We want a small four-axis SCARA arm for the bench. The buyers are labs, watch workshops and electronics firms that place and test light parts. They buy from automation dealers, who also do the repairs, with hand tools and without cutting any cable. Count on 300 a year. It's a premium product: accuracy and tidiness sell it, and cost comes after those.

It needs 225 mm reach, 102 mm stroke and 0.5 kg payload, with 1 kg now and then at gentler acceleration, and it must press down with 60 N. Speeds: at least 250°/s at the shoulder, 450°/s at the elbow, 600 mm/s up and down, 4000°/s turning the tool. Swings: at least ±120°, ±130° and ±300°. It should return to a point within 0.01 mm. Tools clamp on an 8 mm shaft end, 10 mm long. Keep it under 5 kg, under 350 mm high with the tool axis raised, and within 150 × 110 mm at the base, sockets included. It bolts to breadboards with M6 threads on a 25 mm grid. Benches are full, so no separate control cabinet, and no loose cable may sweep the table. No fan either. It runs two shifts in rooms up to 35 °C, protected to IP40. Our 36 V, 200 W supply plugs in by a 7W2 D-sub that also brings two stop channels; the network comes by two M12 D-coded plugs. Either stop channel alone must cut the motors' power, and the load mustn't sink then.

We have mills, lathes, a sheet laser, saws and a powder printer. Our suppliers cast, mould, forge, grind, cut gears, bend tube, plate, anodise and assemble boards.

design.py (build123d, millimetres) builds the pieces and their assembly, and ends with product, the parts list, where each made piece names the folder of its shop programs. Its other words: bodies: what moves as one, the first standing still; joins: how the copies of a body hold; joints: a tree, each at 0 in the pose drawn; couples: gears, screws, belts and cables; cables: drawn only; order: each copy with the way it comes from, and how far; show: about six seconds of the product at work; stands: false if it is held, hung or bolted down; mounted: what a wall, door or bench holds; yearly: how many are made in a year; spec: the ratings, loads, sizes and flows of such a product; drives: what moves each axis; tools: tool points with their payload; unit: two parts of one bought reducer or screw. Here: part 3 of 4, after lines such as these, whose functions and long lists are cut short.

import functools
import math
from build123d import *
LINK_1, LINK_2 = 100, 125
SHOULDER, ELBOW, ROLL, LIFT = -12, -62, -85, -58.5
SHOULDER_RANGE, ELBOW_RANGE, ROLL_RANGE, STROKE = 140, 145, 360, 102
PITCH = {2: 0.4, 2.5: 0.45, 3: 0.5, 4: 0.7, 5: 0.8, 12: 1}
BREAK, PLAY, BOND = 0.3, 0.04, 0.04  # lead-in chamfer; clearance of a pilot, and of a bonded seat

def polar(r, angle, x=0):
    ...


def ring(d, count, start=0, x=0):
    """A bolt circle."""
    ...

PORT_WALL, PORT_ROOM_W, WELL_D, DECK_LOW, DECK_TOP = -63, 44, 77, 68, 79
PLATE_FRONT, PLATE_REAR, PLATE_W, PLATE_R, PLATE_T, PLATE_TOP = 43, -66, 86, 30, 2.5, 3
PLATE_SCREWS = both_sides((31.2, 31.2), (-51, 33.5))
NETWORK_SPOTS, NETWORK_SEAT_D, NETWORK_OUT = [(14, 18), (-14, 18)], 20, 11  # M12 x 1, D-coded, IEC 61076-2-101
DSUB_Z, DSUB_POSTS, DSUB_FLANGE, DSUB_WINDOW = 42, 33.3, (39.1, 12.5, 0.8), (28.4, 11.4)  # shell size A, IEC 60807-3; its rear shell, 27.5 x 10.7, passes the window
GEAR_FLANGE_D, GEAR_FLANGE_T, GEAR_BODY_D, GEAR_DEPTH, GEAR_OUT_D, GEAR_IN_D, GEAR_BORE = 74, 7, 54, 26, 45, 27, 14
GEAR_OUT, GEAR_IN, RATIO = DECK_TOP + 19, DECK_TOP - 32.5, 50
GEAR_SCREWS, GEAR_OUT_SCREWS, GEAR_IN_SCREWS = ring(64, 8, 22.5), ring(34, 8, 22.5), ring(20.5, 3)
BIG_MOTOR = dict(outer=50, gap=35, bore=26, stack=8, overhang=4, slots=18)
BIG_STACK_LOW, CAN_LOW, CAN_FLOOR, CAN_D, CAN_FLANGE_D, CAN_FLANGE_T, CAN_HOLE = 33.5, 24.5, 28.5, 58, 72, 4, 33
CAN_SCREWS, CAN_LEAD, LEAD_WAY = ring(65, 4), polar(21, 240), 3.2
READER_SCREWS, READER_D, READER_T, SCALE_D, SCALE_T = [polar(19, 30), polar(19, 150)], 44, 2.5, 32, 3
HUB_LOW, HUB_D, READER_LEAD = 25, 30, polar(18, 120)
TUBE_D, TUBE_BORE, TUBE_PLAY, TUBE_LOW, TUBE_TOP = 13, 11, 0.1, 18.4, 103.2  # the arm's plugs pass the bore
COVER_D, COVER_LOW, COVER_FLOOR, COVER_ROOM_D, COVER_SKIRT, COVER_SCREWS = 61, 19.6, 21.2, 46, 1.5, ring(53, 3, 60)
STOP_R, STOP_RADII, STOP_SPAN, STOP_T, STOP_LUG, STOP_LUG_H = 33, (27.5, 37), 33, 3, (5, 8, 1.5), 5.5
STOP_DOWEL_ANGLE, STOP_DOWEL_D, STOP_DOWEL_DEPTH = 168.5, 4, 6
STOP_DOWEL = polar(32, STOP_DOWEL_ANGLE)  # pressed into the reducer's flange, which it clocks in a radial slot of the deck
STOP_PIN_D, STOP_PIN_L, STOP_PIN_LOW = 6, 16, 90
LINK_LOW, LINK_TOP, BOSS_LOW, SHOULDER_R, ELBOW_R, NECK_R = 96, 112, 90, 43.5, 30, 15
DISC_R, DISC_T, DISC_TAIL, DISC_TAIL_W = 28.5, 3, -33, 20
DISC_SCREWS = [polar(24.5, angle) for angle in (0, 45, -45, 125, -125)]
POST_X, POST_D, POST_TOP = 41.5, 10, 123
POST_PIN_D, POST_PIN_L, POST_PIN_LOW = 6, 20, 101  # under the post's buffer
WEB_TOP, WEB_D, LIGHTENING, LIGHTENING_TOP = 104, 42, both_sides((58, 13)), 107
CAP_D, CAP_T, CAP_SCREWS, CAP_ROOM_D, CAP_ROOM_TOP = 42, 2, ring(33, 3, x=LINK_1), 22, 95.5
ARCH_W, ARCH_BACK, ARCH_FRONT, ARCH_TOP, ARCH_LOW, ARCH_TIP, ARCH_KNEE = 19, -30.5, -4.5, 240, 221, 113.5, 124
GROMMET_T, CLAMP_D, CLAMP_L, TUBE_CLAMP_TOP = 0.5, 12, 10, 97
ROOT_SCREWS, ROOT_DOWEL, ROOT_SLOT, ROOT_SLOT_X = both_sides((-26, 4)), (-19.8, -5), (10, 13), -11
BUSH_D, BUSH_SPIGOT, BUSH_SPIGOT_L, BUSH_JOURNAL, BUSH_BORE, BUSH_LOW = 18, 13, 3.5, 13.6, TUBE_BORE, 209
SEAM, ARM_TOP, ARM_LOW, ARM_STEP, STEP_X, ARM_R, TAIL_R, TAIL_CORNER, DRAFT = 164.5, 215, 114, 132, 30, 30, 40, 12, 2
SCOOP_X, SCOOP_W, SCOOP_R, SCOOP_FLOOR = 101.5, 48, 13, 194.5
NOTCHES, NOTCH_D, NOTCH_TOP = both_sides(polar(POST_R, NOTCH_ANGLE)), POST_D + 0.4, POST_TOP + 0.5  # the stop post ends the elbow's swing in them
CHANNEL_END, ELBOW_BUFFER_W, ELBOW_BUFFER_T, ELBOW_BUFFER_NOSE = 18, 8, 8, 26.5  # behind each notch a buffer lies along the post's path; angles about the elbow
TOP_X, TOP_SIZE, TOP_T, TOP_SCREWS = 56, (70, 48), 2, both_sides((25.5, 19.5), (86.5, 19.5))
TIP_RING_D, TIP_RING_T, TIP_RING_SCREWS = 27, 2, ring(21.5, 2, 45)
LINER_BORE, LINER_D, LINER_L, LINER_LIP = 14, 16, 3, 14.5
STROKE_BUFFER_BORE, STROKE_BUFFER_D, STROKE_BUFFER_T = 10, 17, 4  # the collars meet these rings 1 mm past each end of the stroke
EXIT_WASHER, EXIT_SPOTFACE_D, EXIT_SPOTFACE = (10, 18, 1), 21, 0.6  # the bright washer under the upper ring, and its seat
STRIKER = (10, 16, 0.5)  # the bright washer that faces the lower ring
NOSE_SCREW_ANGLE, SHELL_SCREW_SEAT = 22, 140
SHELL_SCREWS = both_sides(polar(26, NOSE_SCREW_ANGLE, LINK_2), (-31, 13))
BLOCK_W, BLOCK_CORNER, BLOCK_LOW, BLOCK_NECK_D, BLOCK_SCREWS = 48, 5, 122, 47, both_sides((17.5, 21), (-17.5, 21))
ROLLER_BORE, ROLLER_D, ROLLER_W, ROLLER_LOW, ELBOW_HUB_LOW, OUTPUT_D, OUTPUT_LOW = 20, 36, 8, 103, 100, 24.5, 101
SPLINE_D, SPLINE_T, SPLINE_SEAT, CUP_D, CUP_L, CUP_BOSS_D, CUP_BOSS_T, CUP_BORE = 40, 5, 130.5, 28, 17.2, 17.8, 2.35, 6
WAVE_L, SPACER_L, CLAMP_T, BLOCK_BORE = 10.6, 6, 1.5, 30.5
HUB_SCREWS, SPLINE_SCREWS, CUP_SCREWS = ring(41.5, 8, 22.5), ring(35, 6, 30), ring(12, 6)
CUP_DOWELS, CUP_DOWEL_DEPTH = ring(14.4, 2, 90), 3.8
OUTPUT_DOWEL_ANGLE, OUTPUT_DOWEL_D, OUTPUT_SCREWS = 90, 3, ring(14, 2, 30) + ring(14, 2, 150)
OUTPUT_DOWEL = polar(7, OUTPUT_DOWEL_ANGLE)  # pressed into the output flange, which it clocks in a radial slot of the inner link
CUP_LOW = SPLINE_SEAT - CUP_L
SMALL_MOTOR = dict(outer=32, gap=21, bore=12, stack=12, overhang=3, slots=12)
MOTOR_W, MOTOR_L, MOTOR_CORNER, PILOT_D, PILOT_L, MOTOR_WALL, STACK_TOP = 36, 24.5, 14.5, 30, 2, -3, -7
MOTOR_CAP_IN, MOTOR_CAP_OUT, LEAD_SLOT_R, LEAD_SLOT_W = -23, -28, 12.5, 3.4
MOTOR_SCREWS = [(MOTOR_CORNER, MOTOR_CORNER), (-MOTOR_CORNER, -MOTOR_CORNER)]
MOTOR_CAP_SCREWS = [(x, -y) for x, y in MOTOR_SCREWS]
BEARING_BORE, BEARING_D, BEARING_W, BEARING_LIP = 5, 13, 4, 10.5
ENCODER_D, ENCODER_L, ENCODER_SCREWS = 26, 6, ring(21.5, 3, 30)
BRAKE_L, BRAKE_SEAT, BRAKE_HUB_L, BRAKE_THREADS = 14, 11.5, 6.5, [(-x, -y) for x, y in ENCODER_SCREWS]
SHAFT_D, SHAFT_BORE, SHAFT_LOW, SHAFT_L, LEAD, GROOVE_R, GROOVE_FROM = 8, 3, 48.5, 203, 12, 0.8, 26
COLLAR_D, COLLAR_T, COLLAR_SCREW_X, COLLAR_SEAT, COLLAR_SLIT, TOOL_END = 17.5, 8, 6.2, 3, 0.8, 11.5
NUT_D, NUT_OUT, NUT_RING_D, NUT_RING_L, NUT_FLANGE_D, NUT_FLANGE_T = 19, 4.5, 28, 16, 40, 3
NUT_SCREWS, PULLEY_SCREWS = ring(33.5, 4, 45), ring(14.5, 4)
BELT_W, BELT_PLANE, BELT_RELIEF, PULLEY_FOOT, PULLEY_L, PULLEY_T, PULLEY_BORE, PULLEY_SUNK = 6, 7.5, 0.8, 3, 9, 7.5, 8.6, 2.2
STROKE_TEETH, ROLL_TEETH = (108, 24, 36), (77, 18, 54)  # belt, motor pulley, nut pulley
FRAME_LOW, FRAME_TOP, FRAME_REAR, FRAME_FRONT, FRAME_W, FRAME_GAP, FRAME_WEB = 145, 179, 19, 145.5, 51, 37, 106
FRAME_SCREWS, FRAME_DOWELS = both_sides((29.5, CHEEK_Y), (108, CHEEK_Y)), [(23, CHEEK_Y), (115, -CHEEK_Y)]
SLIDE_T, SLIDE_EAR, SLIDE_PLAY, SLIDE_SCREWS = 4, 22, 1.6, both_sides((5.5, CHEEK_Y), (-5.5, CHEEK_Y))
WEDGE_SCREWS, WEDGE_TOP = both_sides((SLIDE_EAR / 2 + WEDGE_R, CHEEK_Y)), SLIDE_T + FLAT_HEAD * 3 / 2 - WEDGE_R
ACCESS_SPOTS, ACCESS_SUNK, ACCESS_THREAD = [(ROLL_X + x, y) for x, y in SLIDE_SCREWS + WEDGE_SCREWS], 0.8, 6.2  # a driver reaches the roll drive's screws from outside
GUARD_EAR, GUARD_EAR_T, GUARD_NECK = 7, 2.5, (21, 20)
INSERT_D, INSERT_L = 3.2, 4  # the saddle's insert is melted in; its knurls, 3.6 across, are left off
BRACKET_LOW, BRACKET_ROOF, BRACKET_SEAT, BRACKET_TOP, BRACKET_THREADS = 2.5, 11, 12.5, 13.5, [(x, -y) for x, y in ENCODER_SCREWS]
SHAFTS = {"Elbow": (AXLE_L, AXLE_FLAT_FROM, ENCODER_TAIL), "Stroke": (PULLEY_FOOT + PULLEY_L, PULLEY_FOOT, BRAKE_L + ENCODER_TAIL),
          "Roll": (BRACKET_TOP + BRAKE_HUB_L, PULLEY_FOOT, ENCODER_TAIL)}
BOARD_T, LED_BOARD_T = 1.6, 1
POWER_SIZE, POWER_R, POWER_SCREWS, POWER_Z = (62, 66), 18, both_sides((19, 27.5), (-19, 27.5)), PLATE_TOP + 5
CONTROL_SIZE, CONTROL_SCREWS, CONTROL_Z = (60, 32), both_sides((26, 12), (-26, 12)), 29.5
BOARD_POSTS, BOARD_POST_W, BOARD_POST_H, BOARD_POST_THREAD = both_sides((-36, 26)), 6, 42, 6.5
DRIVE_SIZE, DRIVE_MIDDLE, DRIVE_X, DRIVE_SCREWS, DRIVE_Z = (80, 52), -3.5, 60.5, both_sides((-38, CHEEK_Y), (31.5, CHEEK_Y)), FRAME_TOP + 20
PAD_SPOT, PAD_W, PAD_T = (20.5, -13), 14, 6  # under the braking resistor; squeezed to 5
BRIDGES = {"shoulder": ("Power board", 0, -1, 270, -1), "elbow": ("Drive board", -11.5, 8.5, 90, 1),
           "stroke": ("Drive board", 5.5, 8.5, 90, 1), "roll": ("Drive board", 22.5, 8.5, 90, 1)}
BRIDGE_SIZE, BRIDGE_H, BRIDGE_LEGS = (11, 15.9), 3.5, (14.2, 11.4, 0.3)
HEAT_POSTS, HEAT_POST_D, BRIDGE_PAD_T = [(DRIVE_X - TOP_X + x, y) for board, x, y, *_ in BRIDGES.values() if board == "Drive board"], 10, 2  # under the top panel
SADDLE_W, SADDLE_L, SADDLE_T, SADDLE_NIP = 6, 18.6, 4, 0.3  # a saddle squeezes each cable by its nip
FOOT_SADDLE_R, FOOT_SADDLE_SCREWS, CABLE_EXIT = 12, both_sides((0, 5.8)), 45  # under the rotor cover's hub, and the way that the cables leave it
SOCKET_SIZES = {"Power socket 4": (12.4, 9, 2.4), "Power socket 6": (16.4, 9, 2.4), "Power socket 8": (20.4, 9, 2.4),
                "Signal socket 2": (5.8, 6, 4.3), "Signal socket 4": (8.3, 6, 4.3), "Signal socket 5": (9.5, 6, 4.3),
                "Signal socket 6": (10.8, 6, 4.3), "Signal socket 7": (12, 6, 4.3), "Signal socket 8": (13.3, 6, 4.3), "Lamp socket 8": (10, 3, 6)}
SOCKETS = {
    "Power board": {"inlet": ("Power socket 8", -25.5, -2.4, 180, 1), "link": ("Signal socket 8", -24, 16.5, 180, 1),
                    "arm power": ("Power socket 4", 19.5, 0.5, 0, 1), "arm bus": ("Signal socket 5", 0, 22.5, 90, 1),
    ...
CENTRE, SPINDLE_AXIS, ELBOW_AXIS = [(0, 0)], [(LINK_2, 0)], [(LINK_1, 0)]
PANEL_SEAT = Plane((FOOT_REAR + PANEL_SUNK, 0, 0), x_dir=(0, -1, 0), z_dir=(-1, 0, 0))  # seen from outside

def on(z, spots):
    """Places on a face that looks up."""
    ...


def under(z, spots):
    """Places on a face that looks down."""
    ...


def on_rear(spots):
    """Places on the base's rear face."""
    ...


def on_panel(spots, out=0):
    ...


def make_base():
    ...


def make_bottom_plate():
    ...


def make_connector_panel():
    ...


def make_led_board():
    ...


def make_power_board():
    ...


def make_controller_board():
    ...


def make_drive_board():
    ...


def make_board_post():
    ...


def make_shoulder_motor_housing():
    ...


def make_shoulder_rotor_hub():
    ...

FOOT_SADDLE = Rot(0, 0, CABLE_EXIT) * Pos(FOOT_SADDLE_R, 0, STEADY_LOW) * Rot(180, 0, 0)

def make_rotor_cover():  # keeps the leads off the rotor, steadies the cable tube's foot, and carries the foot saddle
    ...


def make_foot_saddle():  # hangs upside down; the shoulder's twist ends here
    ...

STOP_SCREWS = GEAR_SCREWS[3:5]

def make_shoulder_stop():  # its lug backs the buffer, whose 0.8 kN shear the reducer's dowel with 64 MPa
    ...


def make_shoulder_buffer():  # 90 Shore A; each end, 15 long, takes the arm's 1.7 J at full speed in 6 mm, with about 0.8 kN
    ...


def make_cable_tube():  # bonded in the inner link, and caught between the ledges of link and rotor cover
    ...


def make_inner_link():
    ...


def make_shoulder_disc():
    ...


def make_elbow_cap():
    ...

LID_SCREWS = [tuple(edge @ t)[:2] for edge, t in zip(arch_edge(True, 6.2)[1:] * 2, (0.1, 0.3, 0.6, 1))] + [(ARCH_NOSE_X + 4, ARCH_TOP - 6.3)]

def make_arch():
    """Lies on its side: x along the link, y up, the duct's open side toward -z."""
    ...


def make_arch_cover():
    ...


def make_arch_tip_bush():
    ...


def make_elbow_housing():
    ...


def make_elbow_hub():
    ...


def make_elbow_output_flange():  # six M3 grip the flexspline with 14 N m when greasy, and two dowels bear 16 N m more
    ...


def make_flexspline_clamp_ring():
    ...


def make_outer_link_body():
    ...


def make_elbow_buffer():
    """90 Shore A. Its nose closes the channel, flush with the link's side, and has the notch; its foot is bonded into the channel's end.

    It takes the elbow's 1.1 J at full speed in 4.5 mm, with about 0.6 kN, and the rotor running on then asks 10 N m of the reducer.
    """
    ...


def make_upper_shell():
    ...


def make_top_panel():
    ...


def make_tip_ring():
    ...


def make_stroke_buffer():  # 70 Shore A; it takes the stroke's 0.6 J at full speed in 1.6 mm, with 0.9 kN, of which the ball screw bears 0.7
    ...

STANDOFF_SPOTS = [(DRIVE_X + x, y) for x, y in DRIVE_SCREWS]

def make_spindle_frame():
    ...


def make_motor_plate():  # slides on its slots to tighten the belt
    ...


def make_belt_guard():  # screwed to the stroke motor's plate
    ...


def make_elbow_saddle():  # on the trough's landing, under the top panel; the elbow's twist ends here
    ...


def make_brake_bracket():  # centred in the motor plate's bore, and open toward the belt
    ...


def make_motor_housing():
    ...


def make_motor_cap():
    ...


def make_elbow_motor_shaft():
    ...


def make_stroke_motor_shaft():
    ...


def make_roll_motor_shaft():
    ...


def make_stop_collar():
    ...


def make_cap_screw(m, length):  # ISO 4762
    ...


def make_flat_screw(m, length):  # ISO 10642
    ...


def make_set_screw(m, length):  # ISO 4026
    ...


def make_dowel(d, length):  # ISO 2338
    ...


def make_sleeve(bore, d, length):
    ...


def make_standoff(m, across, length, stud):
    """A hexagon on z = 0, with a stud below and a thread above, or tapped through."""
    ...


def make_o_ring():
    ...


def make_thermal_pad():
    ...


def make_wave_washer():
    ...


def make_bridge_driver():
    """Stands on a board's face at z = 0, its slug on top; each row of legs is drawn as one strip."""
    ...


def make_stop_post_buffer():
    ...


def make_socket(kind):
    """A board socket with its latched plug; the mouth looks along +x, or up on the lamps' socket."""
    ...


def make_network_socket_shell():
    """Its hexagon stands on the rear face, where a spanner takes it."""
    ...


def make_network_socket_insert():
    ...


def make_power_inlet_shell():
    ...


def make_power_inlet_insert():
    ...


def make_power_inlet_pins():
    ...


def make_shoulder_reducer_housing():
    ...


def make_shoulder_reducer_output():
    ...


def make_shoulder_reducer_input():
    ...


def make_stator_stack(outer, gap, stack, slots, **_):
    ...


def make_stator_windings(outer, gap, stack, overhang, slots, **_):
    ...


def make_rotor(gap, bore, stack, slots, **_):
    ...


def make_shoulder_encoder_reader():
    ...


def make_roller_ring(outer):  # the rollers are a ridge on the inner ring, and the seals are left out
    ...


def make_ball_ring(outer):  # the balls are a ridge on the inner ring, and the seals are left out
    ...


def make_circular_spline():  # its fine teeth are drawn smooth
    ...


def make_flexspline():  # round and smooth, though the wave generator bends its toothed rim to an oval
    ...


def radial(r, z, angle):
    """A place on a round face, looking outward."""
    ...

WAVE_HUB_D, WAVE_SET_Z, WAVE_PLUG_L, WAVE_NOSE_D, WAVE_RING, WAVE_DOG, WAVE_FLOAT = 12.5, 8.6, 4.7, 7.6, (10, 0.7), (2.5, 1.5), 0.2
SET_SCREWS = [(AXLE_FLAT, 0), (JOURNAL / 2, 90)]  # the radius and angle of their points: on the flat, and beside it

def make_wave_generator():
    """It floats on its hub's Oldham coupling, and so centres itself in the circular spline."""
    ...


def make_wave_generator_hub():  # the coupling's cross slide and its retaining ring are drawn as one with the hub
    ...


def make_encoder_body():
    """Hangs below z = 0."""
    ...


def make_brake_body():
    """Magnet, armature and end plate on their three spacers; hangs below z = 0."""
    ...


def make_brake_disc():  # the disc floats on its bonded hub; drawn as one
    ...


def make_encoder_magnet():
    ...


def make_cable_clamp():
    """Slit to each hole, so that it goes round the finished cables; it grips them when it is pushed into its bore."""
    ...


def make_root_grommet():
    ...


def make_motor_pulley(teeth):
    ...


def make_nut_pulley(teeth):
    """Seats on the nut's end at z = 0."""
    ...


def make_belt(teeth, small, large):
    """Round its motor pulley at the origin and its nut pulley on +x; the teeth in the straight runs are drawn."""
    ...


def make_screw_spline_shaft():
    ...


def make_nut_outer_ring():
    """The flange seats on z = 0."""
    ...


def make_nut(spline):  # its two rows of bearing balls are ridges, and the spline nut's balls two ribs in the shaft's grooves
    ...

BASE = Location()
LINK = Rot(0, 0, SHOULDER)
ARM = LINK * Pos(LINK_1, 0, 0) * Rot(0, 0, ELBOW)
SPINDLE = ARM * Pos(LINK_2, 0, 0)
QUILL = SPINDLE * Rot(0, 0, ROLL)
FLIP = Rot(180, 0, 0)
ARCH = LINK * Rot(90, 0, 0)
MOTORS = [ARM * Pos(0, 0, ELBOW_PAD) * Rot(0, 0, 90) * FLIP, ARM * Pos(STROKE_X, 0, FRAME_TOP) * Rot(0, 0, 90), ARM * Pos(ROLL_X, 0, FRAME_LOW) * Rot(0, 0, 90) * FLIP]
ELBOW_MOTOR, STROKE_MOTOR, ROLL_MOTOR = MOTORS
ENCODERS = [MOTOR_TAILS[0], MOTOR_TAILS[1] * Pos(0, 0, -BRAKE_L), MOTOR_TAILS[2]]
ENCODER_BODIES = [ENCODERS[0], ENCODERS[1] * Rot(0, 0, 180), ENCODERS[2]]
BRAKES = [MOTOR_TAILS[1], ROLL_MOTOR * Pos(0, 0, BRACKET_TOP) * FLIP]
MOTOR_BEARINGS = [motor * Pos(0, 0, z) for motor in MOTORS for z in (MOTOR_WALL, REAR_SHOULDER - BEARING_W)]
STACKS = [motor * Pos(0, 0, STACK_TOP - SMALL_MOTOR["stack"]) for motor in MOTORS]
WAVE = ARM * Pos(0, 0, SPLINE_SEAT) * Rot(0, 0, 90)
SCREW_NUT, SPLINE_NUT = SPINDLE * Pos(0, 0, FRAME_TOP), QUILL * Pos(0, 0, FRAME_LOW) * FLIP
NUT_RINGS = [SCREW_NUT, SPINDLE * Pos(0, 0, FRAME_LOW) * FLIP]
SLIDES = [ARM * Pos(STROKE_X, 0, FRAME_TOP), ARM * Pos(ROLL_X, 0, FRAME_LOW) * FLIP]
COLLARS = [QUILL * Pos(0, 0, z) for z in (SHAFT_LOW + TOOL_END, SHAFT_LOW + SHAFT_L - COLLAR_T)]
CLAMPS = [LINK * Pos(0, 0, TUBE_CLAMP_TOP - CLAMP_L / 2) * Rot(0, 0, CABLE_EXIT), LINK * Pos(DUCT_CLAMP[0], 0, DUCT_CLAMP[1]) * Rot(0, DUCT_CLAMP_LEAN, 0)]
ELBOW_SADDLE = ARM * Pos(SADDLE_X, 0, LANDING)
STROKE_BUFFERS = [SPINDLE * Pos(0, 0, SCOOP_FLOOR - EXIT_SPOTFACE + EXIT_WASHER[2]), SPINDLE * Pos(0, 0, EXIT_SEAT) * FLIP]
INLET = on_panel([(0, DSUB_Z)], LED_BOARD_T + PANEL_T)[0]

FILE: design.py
BOARDS = {"Power board": Pos(0, 0, POWER_Z), "Drive board": ARM * Pos(DRIVE_X, 0, DRIVE_Z), "LED board": Location(PANEL_SEAT),
          "Controller board": Location(Plane((BOARD_POSTS[0][0] - BOARD_POST_W / 2, 0, CONTROL_Z), x_dir=(0, -1, 0), z_dir=(-1, 0, 0)))}


def socket_place(board, name):
    _, x, y, mouth, side = SOCKETS[board][name]
    return BOARDS[board] * Pos(x, y, BOARD_T if side > 0 else 0) * Rot(0, 0, mouth) * (Location() if side > 0 else FLIP)


def bridge_place(joint):
    board, x, y, turn, side = BRIDGES[joint]
    return BOARDS[board] * Pos(x, y, BOARD_T if side > 0 else 0) * Rot(0, 0, turn) * (Location() if side > 0 else FLIP)


def sockets_of(kind):
    return [(board, name) for board in SOCKETS for name in SOCKETS[board] if SOCKETS[board][name][0] == kind]


def laid(frame, places, piece):
    return [frame * place * piece for place in places]


def socket_copies(kind):
    return [socket_place(*where) * make_socket(kind) for where in sockets_of(kind)]


if __name__ == "__main__":
    small_stack, small_windings, small_rotor = make_stator_stack(**SMALL_MOTOR), make_stator_windings(**SMALL_MOTOR), make_rotor(**SMALL_MOTOR)
    assembly = Compound(children=[
        BASE * make_base(),  # Base-1
        Pos(0, 0, PLATE_TOP - PLATE_T) * make_bottom_plate(),  # Bottom plate-1
        *laid(BASE, under(PLATE_TOP - PLATE_T, PLATE_SCREWS), make_flat_screw(2.5, 8)),  # Bottom plate screw
        *laid(BASE, on(PLATE_TOP, POWER_SCREWS), make_standoff(2.7, 5, POWER_Z - PLATE_TOP, 0)),  # Power board spacer
        Pos(*PAD_SPOT, PLATE_TOP) * make_thermal_pad(),  # Thermal pad-1
        BOARDS["Power board"] * make_power_board(),  # Power board-1
        *laid(BASE, under(PLATE_TOP - PLATE_T, POWER_SCREWS), make_flat_screw(2.5, 12)),  # Power board screw
        *laid(BOARDS["Power board"], on(BOARD_T, POWER_SCREWS), make_standoff(2.5, 5, 2, 0)),  # Power board nut
        *laid(BASE, on(PLATE_TOP, BOARD_POSTS), Rot(0, 0, 180) * make_board_post()),  # Board post
        *laid(BASE, under(PLATE_TOP - PLATE_T, BOARD_POSTS), make_flat_screw(2.5, 8)),  # Board post screw
        BOARDS["Controller board"] * make_controller_board(),  # Controller board-1
        *laid(BOARDS["Controller board"], on(BOARD_T, CONTROL_SCREWS), make_cap_screw(2.5, 6)),  # Controller board screw
        BOARDS["LED board"] * make_led_board(),  # LED board-1
        on_panel(CENTRE, LED_BOARD_T)[0] * make_connector_panel(),  # Connector panel-1
        INLET * make_power_inlet_shell(),  # Power inlet shell-1
        INLET * make_power_inlet_insert(),  # Power inlet insert-1
        INLET * make_power_inlet_pins(),  # Power inlet pins-1
        *laid(INLET, on(DSUB_FLANGE[2], ring(DSUB_POSTS, 2)), make_standoff(3, 4.75, 5.5, 7)),  # Jack post
        *laid(BASE, on_rear(NETWORK_SPOTS), make_network_socket_shell()),  # Network socket shell
        *laid(BASE, on_rear(NETWORK_SPOTS), make_network_socket_insert()),  # Network socket insert
        *socket_copies("Power socket 4"),  # Power socket 4
        *socket_copies("Power socket 6"),  # Power socket 6
        *socket_copies("Power socket 8"),  # Power socket 8
        *socket_copies("Signal socket 2"),  # Signal socket 2
        *socket_copies("Signal socket 4"),  # Signal socket 4
        *socket_copies("Signal socket 5"),  # Signal socket 5
        *socket_copies("Signal socket 6"),  # Signal socket 6
        *socket_copies("Signal socket 7"),  # Signal socket 7
        *socket_copies("Signal socket 8"),  # Signal socket 8
        *socket_copies("Lamp socket 8"),  # Lamp socket 8
        *[bridge_place(joint) * make_bridge_driver() for joint in BRIDGES],  # Bridge driver
        Pos(0, 0, DECK_TOP) * make_shoulder_reducer_housing(),  # Shoulder reducer housing-1
        LINK * Pos(0, 0, DECK_TOP) * make_shoulder_reducer_output(),  # Shoulder reducer output-1
        Pos(0, 0, DECK_TOP) * make_shoulder_reducer_input(),  # Shoulder reducer input-1
        *laid(BASE, on(DECK_TOP + GEAR_FLANGE_T, [s for s in GEAR_SCREWS if s not in STOP_SCREWS]), make_cap_screw(3, 12)),  # Shoulder reducer screw
        Pos(0, 0, DECK_TOP + GEAR_FLANGE_T) * make_shoulder_stop(),  # Shoulder stop-1

        *laid(BASE, on(DECK_TOP + GEAR_FLANGE_T + STOP_T, STOP_SCREWS), make_flat_screw(3, 16)),  # Shoulder stop screw
        Pos(*STOP_DOWEL, DECK_TOP - STOP_DOWEL_DEPTH) * make_dowel(STOP_DOWEL_D, 16),  # Shoulder stop dowel-1
        Pos(0, 0, DECK_TOP + GEAR_FLANGE_T + STOP_T) * make_shoulder_buffer(),  # Shoulder buffer-1
        BASE * make_shoulder_rotor_hub(),  # Shoulder rotor hub-1
        *laid(BASE, under(HUB_LOW, GEAR_IN_SCREWS), make_cap_screw(3, 25)),  # Rotor hub screw
        Pos(0, 0, BIG_STACK_LOW) * make_rotor(**BIG_MOTOR),  # Shoulder rotor-1
        Pos(0, 0, BIG_STACK_LOW) * make_stator_stack(**BIG_MOTOR),  # Shoulder stator-1
        Pos(0, 0, BIG_STACK_LOW) * make_stator_windings(**BIG_MOTOR),  # Shoulder windings-1
        BASE * make_shoulder_motor_housing(),  # Shoulder motor housing-1
        *laid(BASE, under(DECK_LOW - CAN_FLANGE_T, CAN_SCREWS), make_cap_screw(3, 10)),  # Shoulder motor screw
        Pos(0, 0, HUB_LOW) * make_sleeve(BIG_MOTOR["bore"], SCALE_D, SCALE_T),  # Shoulder encoder ring-1
        Pos(0, 0, CAN_LOW) * make_shoulder_encoder_reader(),  # Shoulder encoder reader-1
        *laid(BASE, under(CAN_LOW - READER_T, READER_SCREWS), make_cap_screw(2, 6)),  # Reader screw
        BASE * make_rotor_cover(),  # Rotor cover-1
        *laid(BASE, under(COVER_LOW, COVER_SCREWS), make_flat_screw(2.5, 10)),  # Rotor cover screw
        FOOT_SADDLE * make_foot_saddle(),  # Foot saddle-1
        *laid(FOOT_SADDLE, on(SADDLE_T, FOOT_SADDLE_SCREWS), make_flat_screw(2, 8)),  # Foot saddle screw
        LINK * make_inner_link(),  # Inner link-1
        *laid(LINK, on(WEB_TOP, GEAR_OUT_SCREWS), make_cap_screw(3, 10)),  # Shoulder output screw
        LINK * Pos(STOP_R, 0, STOP_PIN_LOW) * make_dowel(STOP_PIN_D, STOP_PIN_L),  # Shoulder stop pin-1
        LINK * Pos(0, 0, TUBE_LOW) * make_cable_tube(),  # Cable tube-1
        *[place * Pos(0, 0, -CLAMP_L / 2) * make_cable_clamp() for place in CLAMPS],  # Cable clamp
        LINK * Pos(LINK_1, 0, BUSH_LOW) * make_sleeve(BUSH_BORE - 2 * GROMMET_T, BUSH_BORE - BOND, ARCH_LOW + BUSH_SPIGOT_L - BUSH_LOW),  # Tip grommet-1
        LINK * Pos(POST_X, 0, POST_PIN_LOW) * make_dowel(POST_PIN_D, POST_PIN_L),  # Stop post-1
        LINK * Pos(POST_X, 0, LINK_TOP) * make_stop_post_buffer(),  # Stop post buffer-1
        LINK * Pos(0, 0, LINK_TOP - DISC_T) * make_shoulder_disc(),  # Shoulder disc-1
        *laid(LINK, on(LINK_TOP, DISC_SCREWS), make_flat_screw(2, 8)),  # Disc screw
        ARCH * make_arch(),  # Arch-1
        *laid(LINK, under(LINK_TOP - DISC_T, ROOT_SCREWS), make_flat_screw(3, 10)),  # Arch root screw
        LINK * Pos(*ROOT_DOWEL, LINK_TOP - 2.5) * make_dowel(2.5, 6),  # Arch dowel-1
        LINK * Pos(ROOT_SLOT_X, 0, LINK_TOP - DISC_T) * make_root_grommet(),  # Root grommet-1
        ARCH * Pos(0, 0, -ARCH_W / 2) * make_arch_cover(),  # Arch cover-1
        *laid(ARCH, under(-ARCH_W / 2, LID_SCREWS), make_flat_screw(2, 6)),  # Arch cover screw
        LINK * Pos(LINK_1, 0, 0) * make_arch_tip_bush(),  # Arch tip bush-1
        LINK * Pos(LINK_1, 0, BOSS_LOW) * make_elbow_cap(),  # Elbow cap-1
        *laid(LINK, under(BOSS_LOW, CAP_SCREWS), make_flat_screw(2, 6)),  # Elbow cap screw
        LINK * Pos(LINK_1, 0, 0) * make_elbow_output_flange(),  # Elbow output flange-1
        *laid(LINK * Pos(LINK_1, 0, 0), under(CAP_ROOM_TOP, OUTPUT_SCREWS), make_cap_screw(3, 10)),  # Elbow output screw
        LINK * Pos(LINK_1, 0, OUTPUT_LOW - 4) * Pos(OUTPUT_DOWEL) * make_dowel(OUTPUT_DOWEL_D, 8),  # Elbow dowel-1
        LINK * Pos(LINK_1, 0, ROLLER_LOW) * make_roller_ring(False),  # Elbow bearing inner ring-1
        ARM * Pos(0, 0, ROLLER_LOW) * make_roller_ring(True),  # Elbow bearing outer ring-1
        LINK * Pos(LINK_1, 0, SPLINE_SEAT) * make_flexspline(),  # Elbow flexspline-1
        LINK * Pos(LINK_1, 0, CUP_LOW + CUP_BOSS_T) * make_flexspline_clamp_ring(),  # Flexspline clamp ring-1
        *laid(LINK * Pos(LINK_1, 0, 0), on(CUP_LOW + CUP_BOSS_T + CLAMP_T, CUP_SCREWS), make_cap_screw(3, 8)),  # Flexspline screw
        *laid(LINK * Pos(LINK_1, 0, 0), on(CUP_LOW - CUP_DOWEL_DEPTH, CUP_DOWELS), make_dowel(2, 6)),  # Flexspline dowel
        ARM * Pos(0, 0, SPLINE_SEAT) * make_circular_spline(),  # Elbow circular spline-1
        *laid(ARM, on(SPLINE_SEAT + SPLINE_T, SPLINE_SCREWS), make_cap_screw(2.5, 10)),  # Circular spline screw
        WAVE * make_wave_generator(),  # Elbow wave generator-1
        WAVE * make_wave_generator_hub(),  # Wave generator hub-1
        *[WAVE * radial(r + 4, WAVE_SET_Z, angle) * make_set_screw(2, 4) for r, angle in SET_SCREWS],  # Wave generator set screw
        WAVE * Pos(0, 0, WAVE_L) * make_sleeve(BEARING_BORE + 0.1, 7, SPACER_L),  # Wave generator spacer-1
        WAVE * Pos(0, 0, -0.8) * make_sleeve(2.2, 7, 0.8),  # Wave generator washer-1
        WAVE * Pos(0, 0, -0.8) * FLIP * make_cap_screw(2, 6),  # Wave generator screw-1
        ARM * make_elbow_hub(),  # Elbow hub-1
        *laid(ARM, under(ELBOW_HUB_LOW + 2.7, HUB_SCREWS), make_cap_screw(2.5, 20)),  # Elbow hub screw
        ARM * make_elbow_housing(),  # Elbow housing-1
        *laid(ARM, under(BLOCK_LOW, BLOCK_SCREWS), make_cap_screw(3, 16)),  # Elbow housing screw
        ARM * Pos(0, 0, ARM_STEP + 0.4) * make_o_ring(),  # Elbow O-ring-1
        ARM * make_outer_link_body(),  # Outer link body-1
        *laid(ARM, under(ARM_LOW + ACCESS_SUNK, ACCESS_SPOTS), make_set_screw(5, 4)),  # Access plug
        *laid(ARM, [Pos(0, 0, NOTCH_TOP - ELBOW_BUFFER_T), Pos(0, 0, NOTCH_TOP) * FLIP], make_elbow_buffer()),  # Elbow buffer
        ARM * make_upper_shell(),  # Upper shell-1
        *laid(ARM, under(SHELL_SCREW_SEAT, SHELL_SCREWS), make_cap_screw(2.5, 30)),  # Shell screw
        ARM * Pos(TOP_X, 0, ARM_TOP - TOP_T) * make_top_panel(),  # Top panel-1
        *[bridge_place(joint) * Pos(0, 0, BRIDGE_H - BRIDGE_PAD_T / 4) * make_sleeve(0, HEAT_POST_D, BRIDGE_PAD_T) for joint in BRIDGES],  # Bridge pad
        *laid(ARM, on(ARM_TOP, TOP_SCREWS), make_flat_screw(2, 6)),  # Top panel screw
        ARM * Pos(0, 0, ARM_TOP - TIP_RING_T - LINER_L) * make_sleeve(LINER_BORE, LINER_D, LINER_L),  # Tip liner-1
        ARM * Pos(0, 0, ARM_TOP - TIP_RING_T) * make_tip_ring(),  # Tip ring-1
        *laid(ARM, on(ARM_TOP, TIP_RING_SCREWS), make_flat_screw(2, 6)),  # Tip ring screw
        SPINDLE * Pos(0, 0, SCOOP_FLOOR - EXIT_SPOTFACE) * make_sleeve(*EXIT_WASHER),  # Exit washer-1
        *[place * make_stroke_buffer() for place in STROKE_BUFFERS],  # Stroke buffer
        STROKE_BUFFERS[1] * Pos(0, 0, STROKE_BUFFER_T) * make_sleeve(*STRIKER),  # Striker washer-1
        *[motor * make_motor_housing() for motor in MOTORS],  # Motor housing
        *[motor * make_motor_cap() for motor in MOTORS],  # Motor cap
        *[motor * place * make_cap_screw(2.5, 8) for motor in MOTORS for place in under(MOTOR_CAP_OUT, MOTOR_CAP_SCREWS)],  # Motor cap screw
        *[motor * place * make_cap_screw(3, 30) for motor in MOTORS for place in under(-MOTOR_L, MOTOR_SCREWS)],  # Motor screw
        *[place * small_stack for place in STACKS],  # Motor stator
        *[place * small_windings for place in STACKS],  # Motor windings
        *[place * small_rotor for place in STACKS],  # Motor rotor
        ELBOW_MOTOR * make_elbow_motor_shaft(),  # Elbow motor shaft-1
        STROKE_MOTOR * make_stroke_motor_shaft(),  # Stroke motor shaft-1
        ROLL_MOTOR * make_roll_motor_shaft(),  # Roll motor shaft-1
        *[place * make_ball_ring(False) for place in MOTOR_BEARINGS],  # Motor bearing inner ring
        *[place * make_ball_ring(True) for place in MOTOR_BEARINGS],  # Motor bearing outer ring
        *[motor * Pos(0, 0, MOTOR_CAP_IN - BEARING_W) * make_wave_washer() for motor in MOTORS],  # Wave washer
        *[place * make_encoder_body() for place in ENCODER_BODIES],  # Encoder body
        *[place * make_encoder_magnet() for place in ENCODERS],  # Encoder magnet
        *[body * place * make_cap_screw(2, 10) for body in ENCODER_BODIES for place in under(-ENCODER_L, ENCODER_SCREWS)],  # Encoder screw
        ROLL_MOTOR * make_brake_bracket(),  # Brake bracket-1
        *laid(ROLL_MOTOR, on(BRACKET_SEAT, MOTOR_CAP_SCREWS), make_cap_screw(3, 12)),  # Brake bracket screw
        *[brake * make_brake_body() for brake in BRAKES],  # Brake body
        *[brake * make_brake_disc() for brake in BRAKES],  # Brake disc
        *[brake * place * make_cap_screw(2, 14) for brake in BRAKES for place in under(-BRAKE_SEAT, ENCODER_SCREWS)],  # Brake screw
        ARM * make_spindle_frame(),  # Spindle frame-1
        *laid(ARM, on(FRAME_TOP, FRAME_SCREWS), make_cap_screw(3, 40)),  # Frame screw
        *laid(ARM, on(FRAME_LOW - 4, FRAME_DOWELS), make_dowel(3, 8)),  # Frame dowel
        *[slide * make_motor_plate() for slide in SLIDES],  # Motor plate
        *[slide * place * make_cap_screw(3, 10) for slide in SLIDES for place in on(SLIDE_T, SLIDE_SCREWS)],  # Motor plate screw
        *[slide * place * make_flat_screw(3, 10) for slide in SLIDES for place in on(WEDGE_TOP, WEDGE_SCREWS)],  # Tension screw
        STROKE_MOTOR * Pos(0, 0, PULLEY_FOOT) * make_motor_pulley(STROKE_TEETH[1]),  # Stroke motor pulley-1
        ROLL_MOTOR * Pos(0, 0, PULLEY_FOOT) * make_motor_pulley(ROLL_TEETH[1]),  # Roll motor pulley-1
        SLIDES[0] * make_belt_guard(),  # Belt guard-1
        *laid(SLIDES[0], on(SLIDE_T + GUARD_EAR_T, MOTOR_SCREWS), make_cap_screw(3, 6)),  # Belt guard screw
        ELBOW_SADDLE * FLIP * make_sleeve(2, INSERT_D, INSERT_L),  # Saddle insert-1
        ELBOW_SADDLE * make_elbow_saddle(),  # Elbow saddle-1
        ELBOW_SADDLE * Pos(0, 0, SADDLE_T) * make_flat_screw(2, 8),  # Elbow saddle screw-1
        SLIDES[0] * Pos(0, 0, BELT_PLANE) * make_belt(*STROKE_TEETH),  # Stroke belt-1
        SLIDES[1] * Pos(0, 0, BELT_PLANE) * make_belt(*ROLL_TEETH),  # Roll belt-1
        NUT_RINGS[0] * make_nut_outer_ring(),  # Screw nut outer ring-1
        NUT_RINGS[1] * make_nut_outer_ring(),  # Spline nut outer ring-1
        *[flange * place * make_flat_screw(2.5, 8) for flange in NUT_RINGS for place in on(NUT_FLANGE_T, NUT_SCREWS)],  # Nut flange screw
        SCREW_NUT * make_nut(False),  # Screw nut-1
        SPLINE_NUT * make_nut(True),  # Spline nut-1
        SCREW_NUT * Pos(0, 0, NUT_OUT) * make_nut_pulley(STROKE_TEETH[2]),  # Screw pulley-1
        SPLINE_NUT * Pos(0, 0, NUT_OUT) * make_nut_pulley(ROLL_TEETH[2]),  # Spline pulley-1
        *[nut * place * make_cap_screw(2, 8) for nut in (SCREW_NUT, SPLINE_NUT) for place in on(NUT_OUT + PULLEY_T - 1 - PULLEY_SUNK, PULLEY_SCREWS)],  # Nut pulley screw
        QUILL * Pos(0, 0, SHAFT_LOW) * make_screw_spline_shaft(),  # Screw spline shaft-1
        *[place * make_stop_collar() for place in COLLARS],  # Stop collar
        *[place * Pos(COLLAR_SCREW_X, COLLAR_SEAT, COLLAR_T / 2) * Rot(-90, 0, 0) * make_cap_screw(2.5, 8) for place in COLLARS],  # Collar screw
        *laid(ARM, on(FRAME_TOP, STANDOFF_SPOTS), make_standoff(3, 5.5, DRIVE_Z - FRAME_TOP, 6)),  # Drive board standoff
        BOARDS["Drive board"] * make_drive_board(),  # Drive board-1
        *laid(BOARDS["Drive board"], on(BOARD_T, DRIVE_SCREWS), make_cap_screw(3, 6)),  # Drive board screw
    ])


# The product

def each(name, first, last=None):
    """The copies 1 to first, or first to last."""
    return [f"{name}-{k}" for k in (range(first, last + 1) if last else range(1, first + 1))]


def one(*names):
    return [f"{name}-1" for name in names]


def point(frame, x=0, y=0, z=0):
    return [round(v, 3) for v in (frame * Pos(x, y, z)).position]


def way(frame, x, y, z):
    return [round(v, 4) for v in ((frame * Pos(x, y, z)).position - frame.position).normalized()]


def made(name, finish="aluminium", material="aluminium 6061-T6"):
    return {name: {"folder": name.lower().replace(" ", "_"), "material": material, "finish": finish}}


def bought(name, title, material, finish, grams, **more):
    return {name: {"bought": title, "material": material, "finish": finish, "grams": grams, **more}}


def thread(m, start, end, male=False):
    return {"male": male, "d": m, "pitch": PITCH[m], "from": list(start), "to": list(end)}


def threads(m, spots, z0, z1):
    return [thread(m, (x, y, z0), (x, y, z1)) for x, y in spots]


def set_threads(m, hub_d, z):
    return [thread(m, (*polar(BEARING_BORE / 2, angle), z), (*polar(hub_d / 2, angle), z)) for _, angle in SET_SCREWS]


def socket_names(board):
    return [f"{kind}-{sockets_of(kind).index((board, name)) + 1}" for name, (kind, *_) in SOCKETS[board].items()]


DARK, SILVER, BLACK = "#1f2638 anodised aluminium", "#c9cbd2 anodised aluminium", "#111216 anodised aluminium"
SHOULDER_GEAR = "strain wave reducer, hollow unit 14, 50 to 1, 5.4 N m, bore 14"
ELBOW_GEAR = "strain wave reducer, cup component set 11 with Oldham coupling, 50 to 1, 3.5 N m"
ROLLER = "crossed roller bearing 20 x 36 x 8, split outer ring, 3.1 kN, sealed on both sides"
BALL_BEARING = "deep groove ball bearing 695-2RS, 5 x 13 x 4, sealed on both sides"
BIG = "frameless torque motor 50 x 8, bore 26, 0.25 N m, 36 V 3.4 A, with thermistor"
SMALL = "frameless torque motor 32 x 12, bore 12, 0.1 N m, 36 V 2.5 A, with thermistor"
BALL_SCREW = "ball screw 8 x 12 with spline grooves, 203 long, hollow, and its rotary nut, 0.8 kN"
BALL_SPLINE = "rotary ball spline nut 8, 2 N m"
RING_ENCODER = "magnetic ring encoder 32, bore 26, absolute 18 bit, multi-turn by Wiegand wire, 5 V, rated to 125 C"
KIT_ENCODER = "magnetic kit encoder 26, bore 5, absolute 17 bit, multi-turn by Wiegand wire, 5 V, rated to 125 C"
BRAKE = "spring-applied brake 0.06 N m, 36 V 3 W, bore 5, 26 x 14"
NETWORK = "circular connector M12 D, 4 pins, panel, screwed in, 60 V, 4 A"
DSUB = "D-sub connector 7W2, male, solder cups, 2 x 20 A and 5 x 5 A"
# Every screw goes in with medium threadlocker, and every metal seat that is joined by "glue" with retaining compound.
SCREWS = {
    "ISO4762": {"Controller board screw": "M2.5x6", "Shoulder reducer screw": "M3x12", "Rotor hub screw": "M3x25",
                "Shoulder motor screw": "M3x10", "Reader screw": "M2x6", "Shoulder output screw": "M3x10",
                "Elbow output screw": "M3x10", "Flexspline screw": "M3x8", "Circular spline screw": "M2.5x10", "Wave generator screw": "M2x6",
                "Elbow hub screw": "M2.5x20", "Elbow housing screw": "M3x16", "Shell screw": "M2.5x30", "Motor cap screw": "M2.5x8", "Motor screw": "M3x30",
                "Encoder screw": "M2x10", "Brake screw": "M2x14", "Brake bracket screw": "M3x12", "Frame screw": "M3x40", "Motor plate screw": "M3x10", "Nut pulley screw": "M2x8",
                "Collar screw": "M2.5x8", "Drive board screw": "M3x6", "Belt guard screw": "M3x6"},
    "ISO10642": {"Bottom plate screw": "M2.5x8", "Power board screw": "M2.5x12", "Board post screw": "M2.5x8", "Disc screw": "M2x8", "Arch root screw": "M3x10",
                 "Arch cover screw": "M2x6", "Elbow cap screw": "M2x6", "Top panel screw": "M2x6", "Tip ring screw": "M2x6", "Nut flange screw": "M2.5x8",
                 "Shoulder stop screw": "M3x16", "Rotor cover screw": "M2.5x10", "Tension screw": "M3x10", "Foot saddle screw": "M2x8", "Elbow saddle screw": "M2x8"},
    "ISO4026": {"Wave generator set screw": "M2x4", "Access plug": "M5x4"},
    "ISO2338": {"Shoulder stop pin": "6x16", "Arch dowel": "2.5x6", "Elbow dowel": "3x8", "Frame dowel": "3x8", "Shoulder stop dowel": "4x16", "Flexspline dowel": "2x6"},
}
BLACK_SCREWS = ("Elbow housing screw", "Access plug", "Collar screw", "Flexspline screw", "Circular spline screw", "Elbow output screw")  # class 12.9
NUT_THREADS = threads(2, PULLEY_SCREWS, NUT_OUT, 0)

PIECES = {
    **made("Base", DARK), **made("Bottom plate", DARK), **made("Connector panel", BLACK), **made("Board post"),
    **made("Shoulder motor housing"), **made("Shoulder rotor hub"), **made("Shoulder stop"), **made("Cable tube"),
    **made("Rotor cover", "black plastic", "acetal (POM)"),
    **{name: piece for joint in ("Shoulder", "Elbow", "Stroke") for name, piece in made(f"{joint} buffer", "black rubber", "rubber NBR").items()},
    **made("Belt guard", "grey plastic", "PA12"), **made("Foot saddle", "grey plastic", "PA12"), **made("Elbow saddle", "grey plastic", "PA12"),
    **made("Inner link", SILVER), **made("Shoulder disc", SILVER),
    **made("Elbow cap", SILVER), **made("Arch", SILVER), **made("Arch cover", SILVER), **made("Arch tip bush", SILVER),
    **made("Elbow housing", SILVER), **made("Elbow hub", SILVER), **made("Elbow output flange", "stainless steel", "stainless steel 303"),
    **made("Flexspline clamp ring", "stainless steel", "stainless steel 304"),
    **made("Outer link body", DARK), **made("Upper shell", DARK), **made("Top panel", DARK), **made("Tip ring", DARK),
    **made("Spindle frame"), **made("Motor plate"), **made("Motor housing"), **made("Motor cap"), **made("Brake bracket"),
    **{name: piece for joint in SHAFTS for name, piece in made(f"{joint} motor shaft", "stainless steel", "stainless steel 303").items()},
    **made("Stop collar", "blackened steel", "free-cutting steel 11SMnPb30"),
    **{name: piece for board in SOCKETS for name, piece in made(board, "green", "FR4").items()},
    **{name: {"bought": f"{standard} {size}", "finish": "blackened steel" if name in BLACK_SCREWS else "stainless steel"}
       for standard, sizes in SCREWS.items() for name, size in sizes.items()},
    **bought("Motor bearing inner ring", BALL_BEARING, "bearing steel", "bright steel", 0.9), **bought("Motor bearing outer ring", BALL_BEARING, "bearing steel", "bright steel", 1.5),
    "Elbow O-ring": {"bought": "ORING 40x1", "material": "rubber NBR"}, "Power board nut": {"bought": "ISO4032 M2.5"},
    **bought("Power board spacer", "hexagon spacer 2.7 x 5, 5 across flats, brass", "brass", "brass", 0.7),
    **bought("Drive board standoff", "brass board pillar M3, 20 high, stud and socket", "brass", "brass", 4.45,
             threads=[thread(3, (0, 0, -0.75), (0, 0, -6), True), thread(3, (0, 0, 20), (0, 0, 14))]),
    **bought("Jack post", "D-sub jack post M3 x 5.5 + 7, 4.75 across flats", "brass", "nickel", 1, threads=[thread(3, (0, 0, -0.5), (0, 0, -7), True)]),
    **bought("Thermal pad", "self-adhesive thermal gap pad 14 x 14 x 6, 6 W/mK", "silicone", "grey rubber", 2.4),
    **bought("Bridge pad", "self-adhesive thermal gap pad, round 10 x 2, 6 W/mK", "silicone", "grey rubber", 0.3),
    **bought("Bridge driver", "three-phase bridge DRV8332, slug on top, 50 V, 8 A, 13 A peak, with current limit and heat warning", "epoxy and copper", "black plastic", 2),
    **bought("Stop post", "hardened dowel pin 6 x 20, ISO 8734", "hardened steel", "bright steel", 4.4),
    **bought("Stop post buffer", "polyurethane buffer cap 10 x 11, bore 6, 90 Shore A", "polyurethane rubber", "black rubber", 0.7),
    **bought("Exit washer", "shim ring 10 x 18 x 1", "stainless steel", "stainless steel", 1.4),
    **bought("Striker washer", "shim ring 10 x 16 x 0.5, DIN 988", "stainless steel", "stainless steel", 0.5),
    **bought("Wave washer", "wave spring washer for bearing 624, 12.6 x 10 x 0.2, 15 N", "spring steel", "bright steel", 0.072, flexible=True),
    **bought("Saddle insert", "heat-set brass insert M2, 4 long, for a 3.2 hole", "brass", "brass", 0.17, threads=threads(2, CENTRE, 0, INSERT_L)),
    **bought("Power inlet shell", DSUB, "steel", "nickel", 3), **bought("Power inlet insert", DSUB, "PBT", "#1d6b62 plastic", 3),
    **bought("Power inlet pins", DSUB, "brass", "gold", 3),
    **bought("Network socket shell", NETWORK, "brass", "nickel", 13, threads=[thread(12, (0, 0, 0), (0, 0, -9), True)]),
    **bought("Network socket insert", NETWORK, "PA6", "#3fae6a plastic", 2),
    **{kind: {"bought": f"keyed and latched board socket with plug, {kind[-1]} ways, " + ("2 mm, 6.5 A" if "Power" in kind else "1.25 mm, 1 A" if "Signal" in kind else "1 mm, 1 A"),
              "material": "PA6", "finish": "black plastic" if "Power" in kind else "white plastic", "grams": 0.5} for kind in SOCKET_SIZES},
    **bought("Shoulder reducer housing", SHOULDER_GEAR, "alloy steel", "grey steel", 483),
    **bought("Shoulder reducer output", SHOULDER_GEAR, "bearing steel", "bright steel", 142, threads=threads(3, GEAR_OUT_SCREWS, GEAR_OUT - DECK_TOP, GEAR_OUT - DECK_TOP - 4.5)),
    **bought("Shoulder reducer input", SHOULDER_GEAR, "alloy steel", "bright steel", 74, threads=threads(3, ring(20.5, 6), GEAR_IN - DECK_TOP, GEAR_IN - DECK_TOP + 4.5)),
    **bought("Shoulder stator", BIG, "laminated silicon steel", "steel", 40), **bought("Shoulder windings", BIG, "copper, potted", "copper", 43),
    **bought("Shoulder rotor", BIG, "steel ring with neodymium magnets", "nickel", 32.5),
    **bought("Motor stator", SMALL, "laminated silicon steel", "steel", 39), **bought("Motor windings", SMALL, "copper, potted", "copper", 9),
    **bought("Motor rotor", SMALL, "steel ring with neodymium magnets", "nickel", 18),
    **bought("Shoulder encoder ring", RING_ENCODER, "stainless steel", "dark grey steel", 6), **bought("Shoulder encoder reader", RING_ENCODER, "glass-epoxy", "green", 4),
    **bought("Encoder body", KIT_ENCODER, "PPS", "black plastic", 9), **bought("Encoder magnet", KIT_ENCODER, "steel hub with samarium-cobalt magnet", "nickel", 2.3),
    **bought("Brake body", BRAKE, "steel", "blackened steel", 36, threads=threads(2, BRAKE_THREADS, -BRAKE_L, 5 - BRAKE_L)),
    **bought("Brake disc", BRAKE, "steel with friction lining", "brown", 4),
    **bought("Elbow bearing inner ring", ROLLER, "bearing steel", "bright steel", 16.4), **bought("Elbow bearing outer ring", ROLLER, "bearing steel", "bright steel", 23.6),
    **bought("Elbow circular spline", ELBOW_GEAR, "cast iron", "grey steel", 25), **bought("Elbow flexspline", ELBOW_GEAR, "alloy steel", "bright steel", 10, flexible=True),
    **bought("Elbow wave generator", ELBOW_GEAR, "bearing steel", "bright steel", 14),
    **bought("Wave generator hub", ELBOW_GEAR, "alloy steel", "bright steel", 5.5, threads=set_threads(2, WAVE_HUB_D, WAVE_SET_Z)),
    **bought("Wave generator spacer", "spacer sleeve 5.1 x 7 x 6, steel", "steel", "steel", 0.8),
    **bought("Wave generator washer", "large washer 2.2 x 7 x 0.8, steel", "steel", "steel", 0.2),
    **bought("Cable clamp", "slit rubber sealing insert of a cable gland, 12 x 10, for two cables", "rubber", "black rubber", 1.2),

    **bought("Root grommet", "rubber edge grommet strip 6 x 0.5", "rubber", "black rubber", 0.14),
    **bought("Tip grommet", "slit nylon cable sleeve 10 x 11, 15.5 long", "PA6", "white plastic", 0.28),
    **bought("Tip liner", "plain plastic bush 14 x 16 x 3", "acetal (POM)", "grey plastic", 0.2),
    **bought("Stroke motor pulley", "timing pulley GT2, 24 teeth, 6 mm belt, D-bore 5, no hub", "aluminium 6061", "aluminium", 4),
    **bought("Roll motor pulley", "timing pulley GT2, 18 teeth, 6 mm belt, D-bore 5, no hub", "aluminium 6061", "aluminium", 2),
    **bought("Screw pulley", "timing pulley GT2, 36 teeth, 6 mm belt, no flanges, stepped bore 19, four holes on 14.5", "aluminium 6061", "aluminium", 5),
    **bought("Spline pulley", "timing pulley GT2, 54 teeth, 6 mm belt, no flanges, stepped bore 19, four holes on 14.5", "aluminium 6061", "aluminium", 15),
    **bought("Stroke belt", "timing belt round-tooth 2 mm, 6 wide, endless, 216 long, 108 teeth", "rubber", "black rubber", 1.6, flexible=True),
    **bought("Roll belt", "timing belt round-tooth 2 mm, 6 wide, endless, 154 long, 77 teeth", "rubber", "black rubber", 1.2, flexible=True),
    **bought("Screw spline shaft", BALL_SCREW, "hardened steel", "bright steel", 66),
    **bought("Screw nut", BALL_SCREW, "bearing steel", "bright steel", 38, threads=NUT_THREADS), **bought("Screw nut outer ring", BALL_SCREW, "bearing steel", "bright steel", 55),
    **bought("Spline nut", BALL_SPLINE, "bearing steel", "bright steel", 38, threads=NUT_THREADS), **bought("Spline nut outer ring", BALL_SPLINE, "bearing steel", "bright steel", 55),
}

MOTOR_SHAFTS = [f"{joint} motor shaft-1" for joint in SHAFTS]


def motor_turning(k):
    return [MOTOR_SHAFTS[k - 1], f"Motor rotor-{k}", f"Encoder magnet-{k}", *each("Motor bearing inner ring", 2 * k - 1, 2 * k)]


BODIES = {  # the two belts run, but are listed with the link that carries them
    "base": one("Base"),
    "shoulder rotor": [*one("Shoulder reducer input", "Shoulder rotor hub", "Shoulder rotor", "Shoulder encoder ring"), *each("Rotor hub screw", 3)],
    "inner link": [*one("Inner link", "Shoulder reducer output", "Shoulder stop pin", "Cable tube", "Root grommet", "Stop post", "Stop post buffer", "Shoulder disc", "Arch", "Arch dowel",
                        "Arch cover", "Arch tip bush", "Tip grommet", "Elbow cap", "Elbow output flange", "Elbow bearing inner ring", "Elbow flexspline", "Flexspline clamp ring"),
                   *each("Shoulder output screw", 8), *each("Disc screw", 5), *each("Arch root screw", 2), *each("Arch cover screw", 5), *each("Elbow cap screw", 3),
                   *each("Elbow output screw", 4), *one("Elbow dowel"), *each("Flexspline screw", 6), *each("Flexspline dowel", 2), *each("Cable clamp", 2)],
    "outer link": [*one("Outer link body", "Upper shell", "Top panel", "Tip liner", "Tip ring", "Elbow bearing outer ring",
                        "Elbow circular spline", "Elbow hub", "Elbow housing", "Elbow O-ring", "Brake bracket", "Spindle frame", "Stroke belt", "Roll belt",
                        "Screw nut outer ring", "Spline nut outer ring", "Drive board", "Belt guard", "Exit washer", "Striker washer",
                        "Saddle insert", "Elbow saddle", "Elbow saddle screw"),
                   *socket_names("Drive board"), *each("Elbow buffer", 2), *each("Stroke buffer", 2), *each("Bridge driver", 2, 4), *each("Bridge pad", 2, 4),
                   *(copy for name, count in {"Circular spline screw": 6, "Elbow hub screw": 8, "Elbow housing screw": 4, "Shell screw": 4, "Top panel screw": 4, "Tip ring screw": 2,
                                              "Motor housing": 3, "Motor cap": 3, "Motor cap screw": 6, "Motor screw": 6, "Motor stator": 3, "Motor windings": 3,
                                              "Motor bearing outer ring": 6, "Encoder body": 3, "Encoder screw": 9, "Wave washer": 3, "Frame screw": 4, "Frame dowel": 2,
                                              "Brake body": 2, "Brake screw": 6, "Brake bracket screw": 2, "Tension screw": 4, "Belt guard screw": 2, "Access plug": 6,
                                              "Motor plate": 2, "Motor plate screw": 8, "Nut flange screw": 8, "Drive board standoff": 4, "Drive board screw": 4}.items()
                     for copy in each(name, count))],
    "elbow rotor": [*motor_turning(1), *one("Elbow wave generator", "Wave generator hub", "Wave generator spacer", "Wave generator washer", "Wave generator screw"), *each("Wave generator set screw", 2)],
    "stroke rotor": [*motor_turning(2), *one("Brake disc", "Stroke motor pulley")],
    "roll rotor": [*motor_turning(3), "Brake disc-2", "Roll motor pulley-1"],
    "screw nut": [*one("Screw nut", "Screw pulley"), *each("Nut pulley screw", 4)],
    "spline nut": [*one("Spline nut", "Spline pulley"), *each("Nut pulley screw", 5, 8)],
    "shaft": [*one("Screw spline shaft"), *each("Stop collar", 2), *each("Collar screw", 2)],
}

JOINS = [
    ["Shoulder stator-1", "Shoulder motor housing-1", "glue"], ["Shoulder rotor-1", "Shoulder rotor hub-1", "glue"], ["Shoulder encoder ring-1", "Shoulder rotor hub-1", "glue"],
    ["Cable tube-1", "Inner link-1", "glue"], ["Shoulder stop pin-1", "Inner link-1", "press"], ["Arch dowel-1", "Arch-1", "press"], ["Arch tip bush-1", "Arch-1", "glue"],
    ["Tip liner-1", "Upper shell-1", "press"], ["Exit washer-1", "Upper shell-1", "glue"], ["Stroke buffer-1", "Exit washer-1", "glue"], ["Striker washer-1", "Stroke buffer-2", "glue"],
    *([buffer, "Outer link body-1", "glue"] for buffer in ("Stroke buffer-2", *each("Elbow buffer", 2))), ["Saddle insert-1", "Belt guard-1", "press"],
    ["Cable clamp-1", "Cable tube-1", "press"], ["Root grommet-1", "Arch-1", "glue"], ["Tip grommet-1", "Arch tip bush-1", "glue"], ["Cable clamp-2", "Arch-1", "press"],
    ["Stop post-1", "Inner link-1", "press"], ["Stop post buffer-1", "Stop post-1", "glue"], ["Shoulder buffer-1", "Shoulder stop-1", "press"],
    ["Shoulder stop dowel-1", "Shoulder reducer housing-1", "press"],
    ["Brake disc-1", "Stroke motor shaft-1", "glue"], ["Brake disc-2", "Roll motor shaft-1", "glue"], *([f"{joint} motor pulley-1", f"{joint} motor shaft-1", "glue"] for joint in ("Stroke", "Roll")),
    *([pad, "Bottom plate-1", "glue"] for pad in one("Thermal pad", "Bridge pad")), *([pad, "Top panel-1", "glue"] for pad in each("Bridge pad", 2, 4)),
    *([chip, f"{board}-1", "solder"] for chip, (board, *_) in zip(each("Bridge driver", 4), BRIDGES.values())),
    *([f"Network socket insert-{k}", f"Network socket shell-{k}", "press"] for k in (1, 2)),
    ["Elbow dowel-1", "Elbow output flange-1", "press"], *([dowel, "Outer link body-1", "press"] for dowel in each("Frame dowel", 2)),
    *([collar, "Screw spline shaft-1", "clamp"] for collar in each("Stop collar", 2)),
    *(join for k, shaft in enumerate(MOTOR_SHAFTS, 1) for join in (
        [f"Motor stator-{k}", f"Motor housing-{k}", "glue"], [f"Motor rotor-{k}", shaft, "glue"], [f"Encoder magnet-{k}", shaft, "glue"],
        [f"Motor bearing outer ring-{2 * k - 1}", f"Motor housing-{k}", "glue"],  # the rear one slides on its wave washer
        *([race, shaft, "glue"] for race in each("Motor bearing inner ring", 2 * k - 1, 2 * k)))),
    *([socket, f"{board}-1", "solder"] for board in SOCKETS for socket in socket_names(board)),  # only the socket is soldered, its plug comes off
]


def hinge(name, on_body, moves, frame, **more):
    return {"name": name, "type": "hinge", "on": on_body, "moves": moves, "at": point(frame), "axis": [0, 0, 1], **more}


JOINTS = [
    hinge("shoulder", "base", "inner link", Pos(0, 0, GEAR_OUT), range=[-SHOULDER_RANGE - SHOULDER, SHOULDER_RANGE - SHOULDER]),
    hinge("elbow", "inner link", "outer link", ARM * Pos(0, 0, ROLLER_LOW + ROLLER_W / 2), range=[-ELBOW_RANGE - ELBOW, ELBOW_RANGE - ELBOW]),
    hinge("roll", "outer link", "spline nut", SPLINE_NUT, range=[-ROLL_RANGE - ROLL, ROLL_RANGE - ROLL]),
    {"name": "stroke", "type": "slide", "on": "spline nut", "moves": "shaft", "at": point(SPLINE_NUT), "axis": [0, 0, 1], "range": [-STROKE - LIFT, -LIFT]},
    hinge("shoulder rotor", "base", "shoulder rotor", Pos(0, 0, DECK_TOP)), hinge("elbow rotor", "outer link", "elbow rotor", STACKS[0]),
    hinge("stroke rotor", "outer link", "stroke rotor", STACKS[1]), hinge("roll rotor", "outer link", "roll rotor", STACKS[2]),
    hinge("screw nut", "outer link", "screw nut", SCREW_NUT),
]

ABOVE, BELOW, BEHIND = [0, 0, 1], [0, 0, -1], [-1, 0, 0]


def put(copies, side=None, travel=40):
    copies = [copies] if isinstance(copies, str) else copies
    return {"put": copies, "from": side, "travel": travel} if side else {"put": copies}


def bearing(k):
    return [f"Motor bearing inner ring-{k}", f"Motor bearing outer ring-{k}"]


def motor_steps(k):
    """Builds one servo module; its shaft looks along front."""
    front, rear = way(MOTORS[k - 1], 0, 0, 1), way(MOTORS[k - 1], 0, 0, -1)
    brake = [put(one("Brake body", "Brake disc"), rear), put(each("Brake screw", 3), rear)] if k == 2 else []
    screws = each("Encoder screw", 3 * k - 2, 3 * k)
    return [{"group": f"rotor {k}", "steps": [put(MOTOR_SHAFTS[k - 1]), put(f"Motor rotor-{k}", rear, 50), put(bearing(2 * k - 1), front), put(bearing(2 * k), rear)]},
            {"group": f"motor {k}", "steps": [
                put(f"Motor housing-{k}"), put([f"Motor stator-{k}", f"Motor windings-{k}"], rear), put(f"@rotor {k}", rear, 60), put(f"Wave washer-{k}", rear),
                put(f"Motor cap-{k}", rear), put(each("Motor cap screw", 2 * k - 1, 2 * k), rear), *brake, put(f"Encoder magnet-{k}", rear), put(f"Encoder body-{k}", rear), put(screws, rear)]}]


def board_steps(board):
    sockets = [put(copy, way(socket_place(board, name), 0, 0, 1), 10) for name, copy in zip(SOCKETS[board], socket_names(board))]
    chips = [put(copy, way(bridge_place(joint), 0, 0, 1), 10) for joint, copy in zip(BRIDGES, each("Bridge driver", 4)) if BRIDGES[joint][0] == board]
    return {"group": board, "steps": [put(f"{board}-1"), *sockets, *chips]}


def drive_steps(k, name):
    """A servo module on its sliding plate, with its pulley."""
    motor = MOTORS[k - 1]
    return {"group": f"{name} drive", "steps": [
        put(f"@motor {k}"), put(f"Motor plate-{k - 1}", way(motor, 0, 0, 1)), put(each("Motor screw", 2 * k - 1, 2 * k), way(motor, 0, 0, -1), 60),
        put(f"{name} motor pulley-1", way(motor, 0, 0, 1))]}


ORDER = [
    *(board_steps(board) for board in SOCKETS),
    *motor_steps(1), *motor_steps(2), *motor_steps(3), drive_steps(2, "Stroke"), drive_steps(3, "Roll"),
    {"group": "shoulder reducer", "steps": [
        put(one("Shoulder reducer housing", "Shoulder reducer output", "Shoulder reducer input")), put("Shoulder stop dowel-1", ABOVE),
        put("Shoulder rotor hub-1", BELOW), put(each("Rotor hub screw", 3), BELOW), put("Shoulder rotor-1", BELOW), put("Shoulder encoder ring-1", BELOW)]},
    {"group": "shoulder motor", "steps": [
        put("Shoulder motor housing-1"), put(one("Shoulder stator", "Shoulder windings"), ABOVE, 50), put("Shoulder encoder reader-1", BELOW), put(each("Reader screw", 2), BELOW)]},
    {"group": "elbow reducer", "steps": [
        put("Elbow hub-1"), put(one("Elbow bearing inner ring", "Elbow bearing outer ring"), ABOVE), put("Elbow output flange-1", ABOVE),
        put("Elbow dowel-1", BELOW), put(each("Flexspline dowel", 2), ABOVE),
        put("Elbow housing-1", ABOVE), put(each("Elbow hub screw", 8), BELOW), put("Elbow flexspline-1", ABOVE), put("Flexspline clamp ring-1", ABOVE),
        put(each("Flexspline screw", 6), ABOVE), put("Elbow circular spline-1", ABOVE), put(each("Circular spline screw", 6), ABOVE), put("Elbow O-ring-1", ABOVE)]},
    {"group": "elbow motor", "steps": [
        put("@motor 1"), put("Wave generator spacer-1", BELOW), put(one("Elbow wave generator", "Wave generator hub"), BELOW),
        put("Wave generator washer-1", BELOW), put("Wave generator screw-1", BELOW),
        put("Wave generator set screw-1", way(WAVE, 1, 0, 0), 20), put("Wave generator set screw-2", way(WAVE, 0, 1, 0), 20)]},
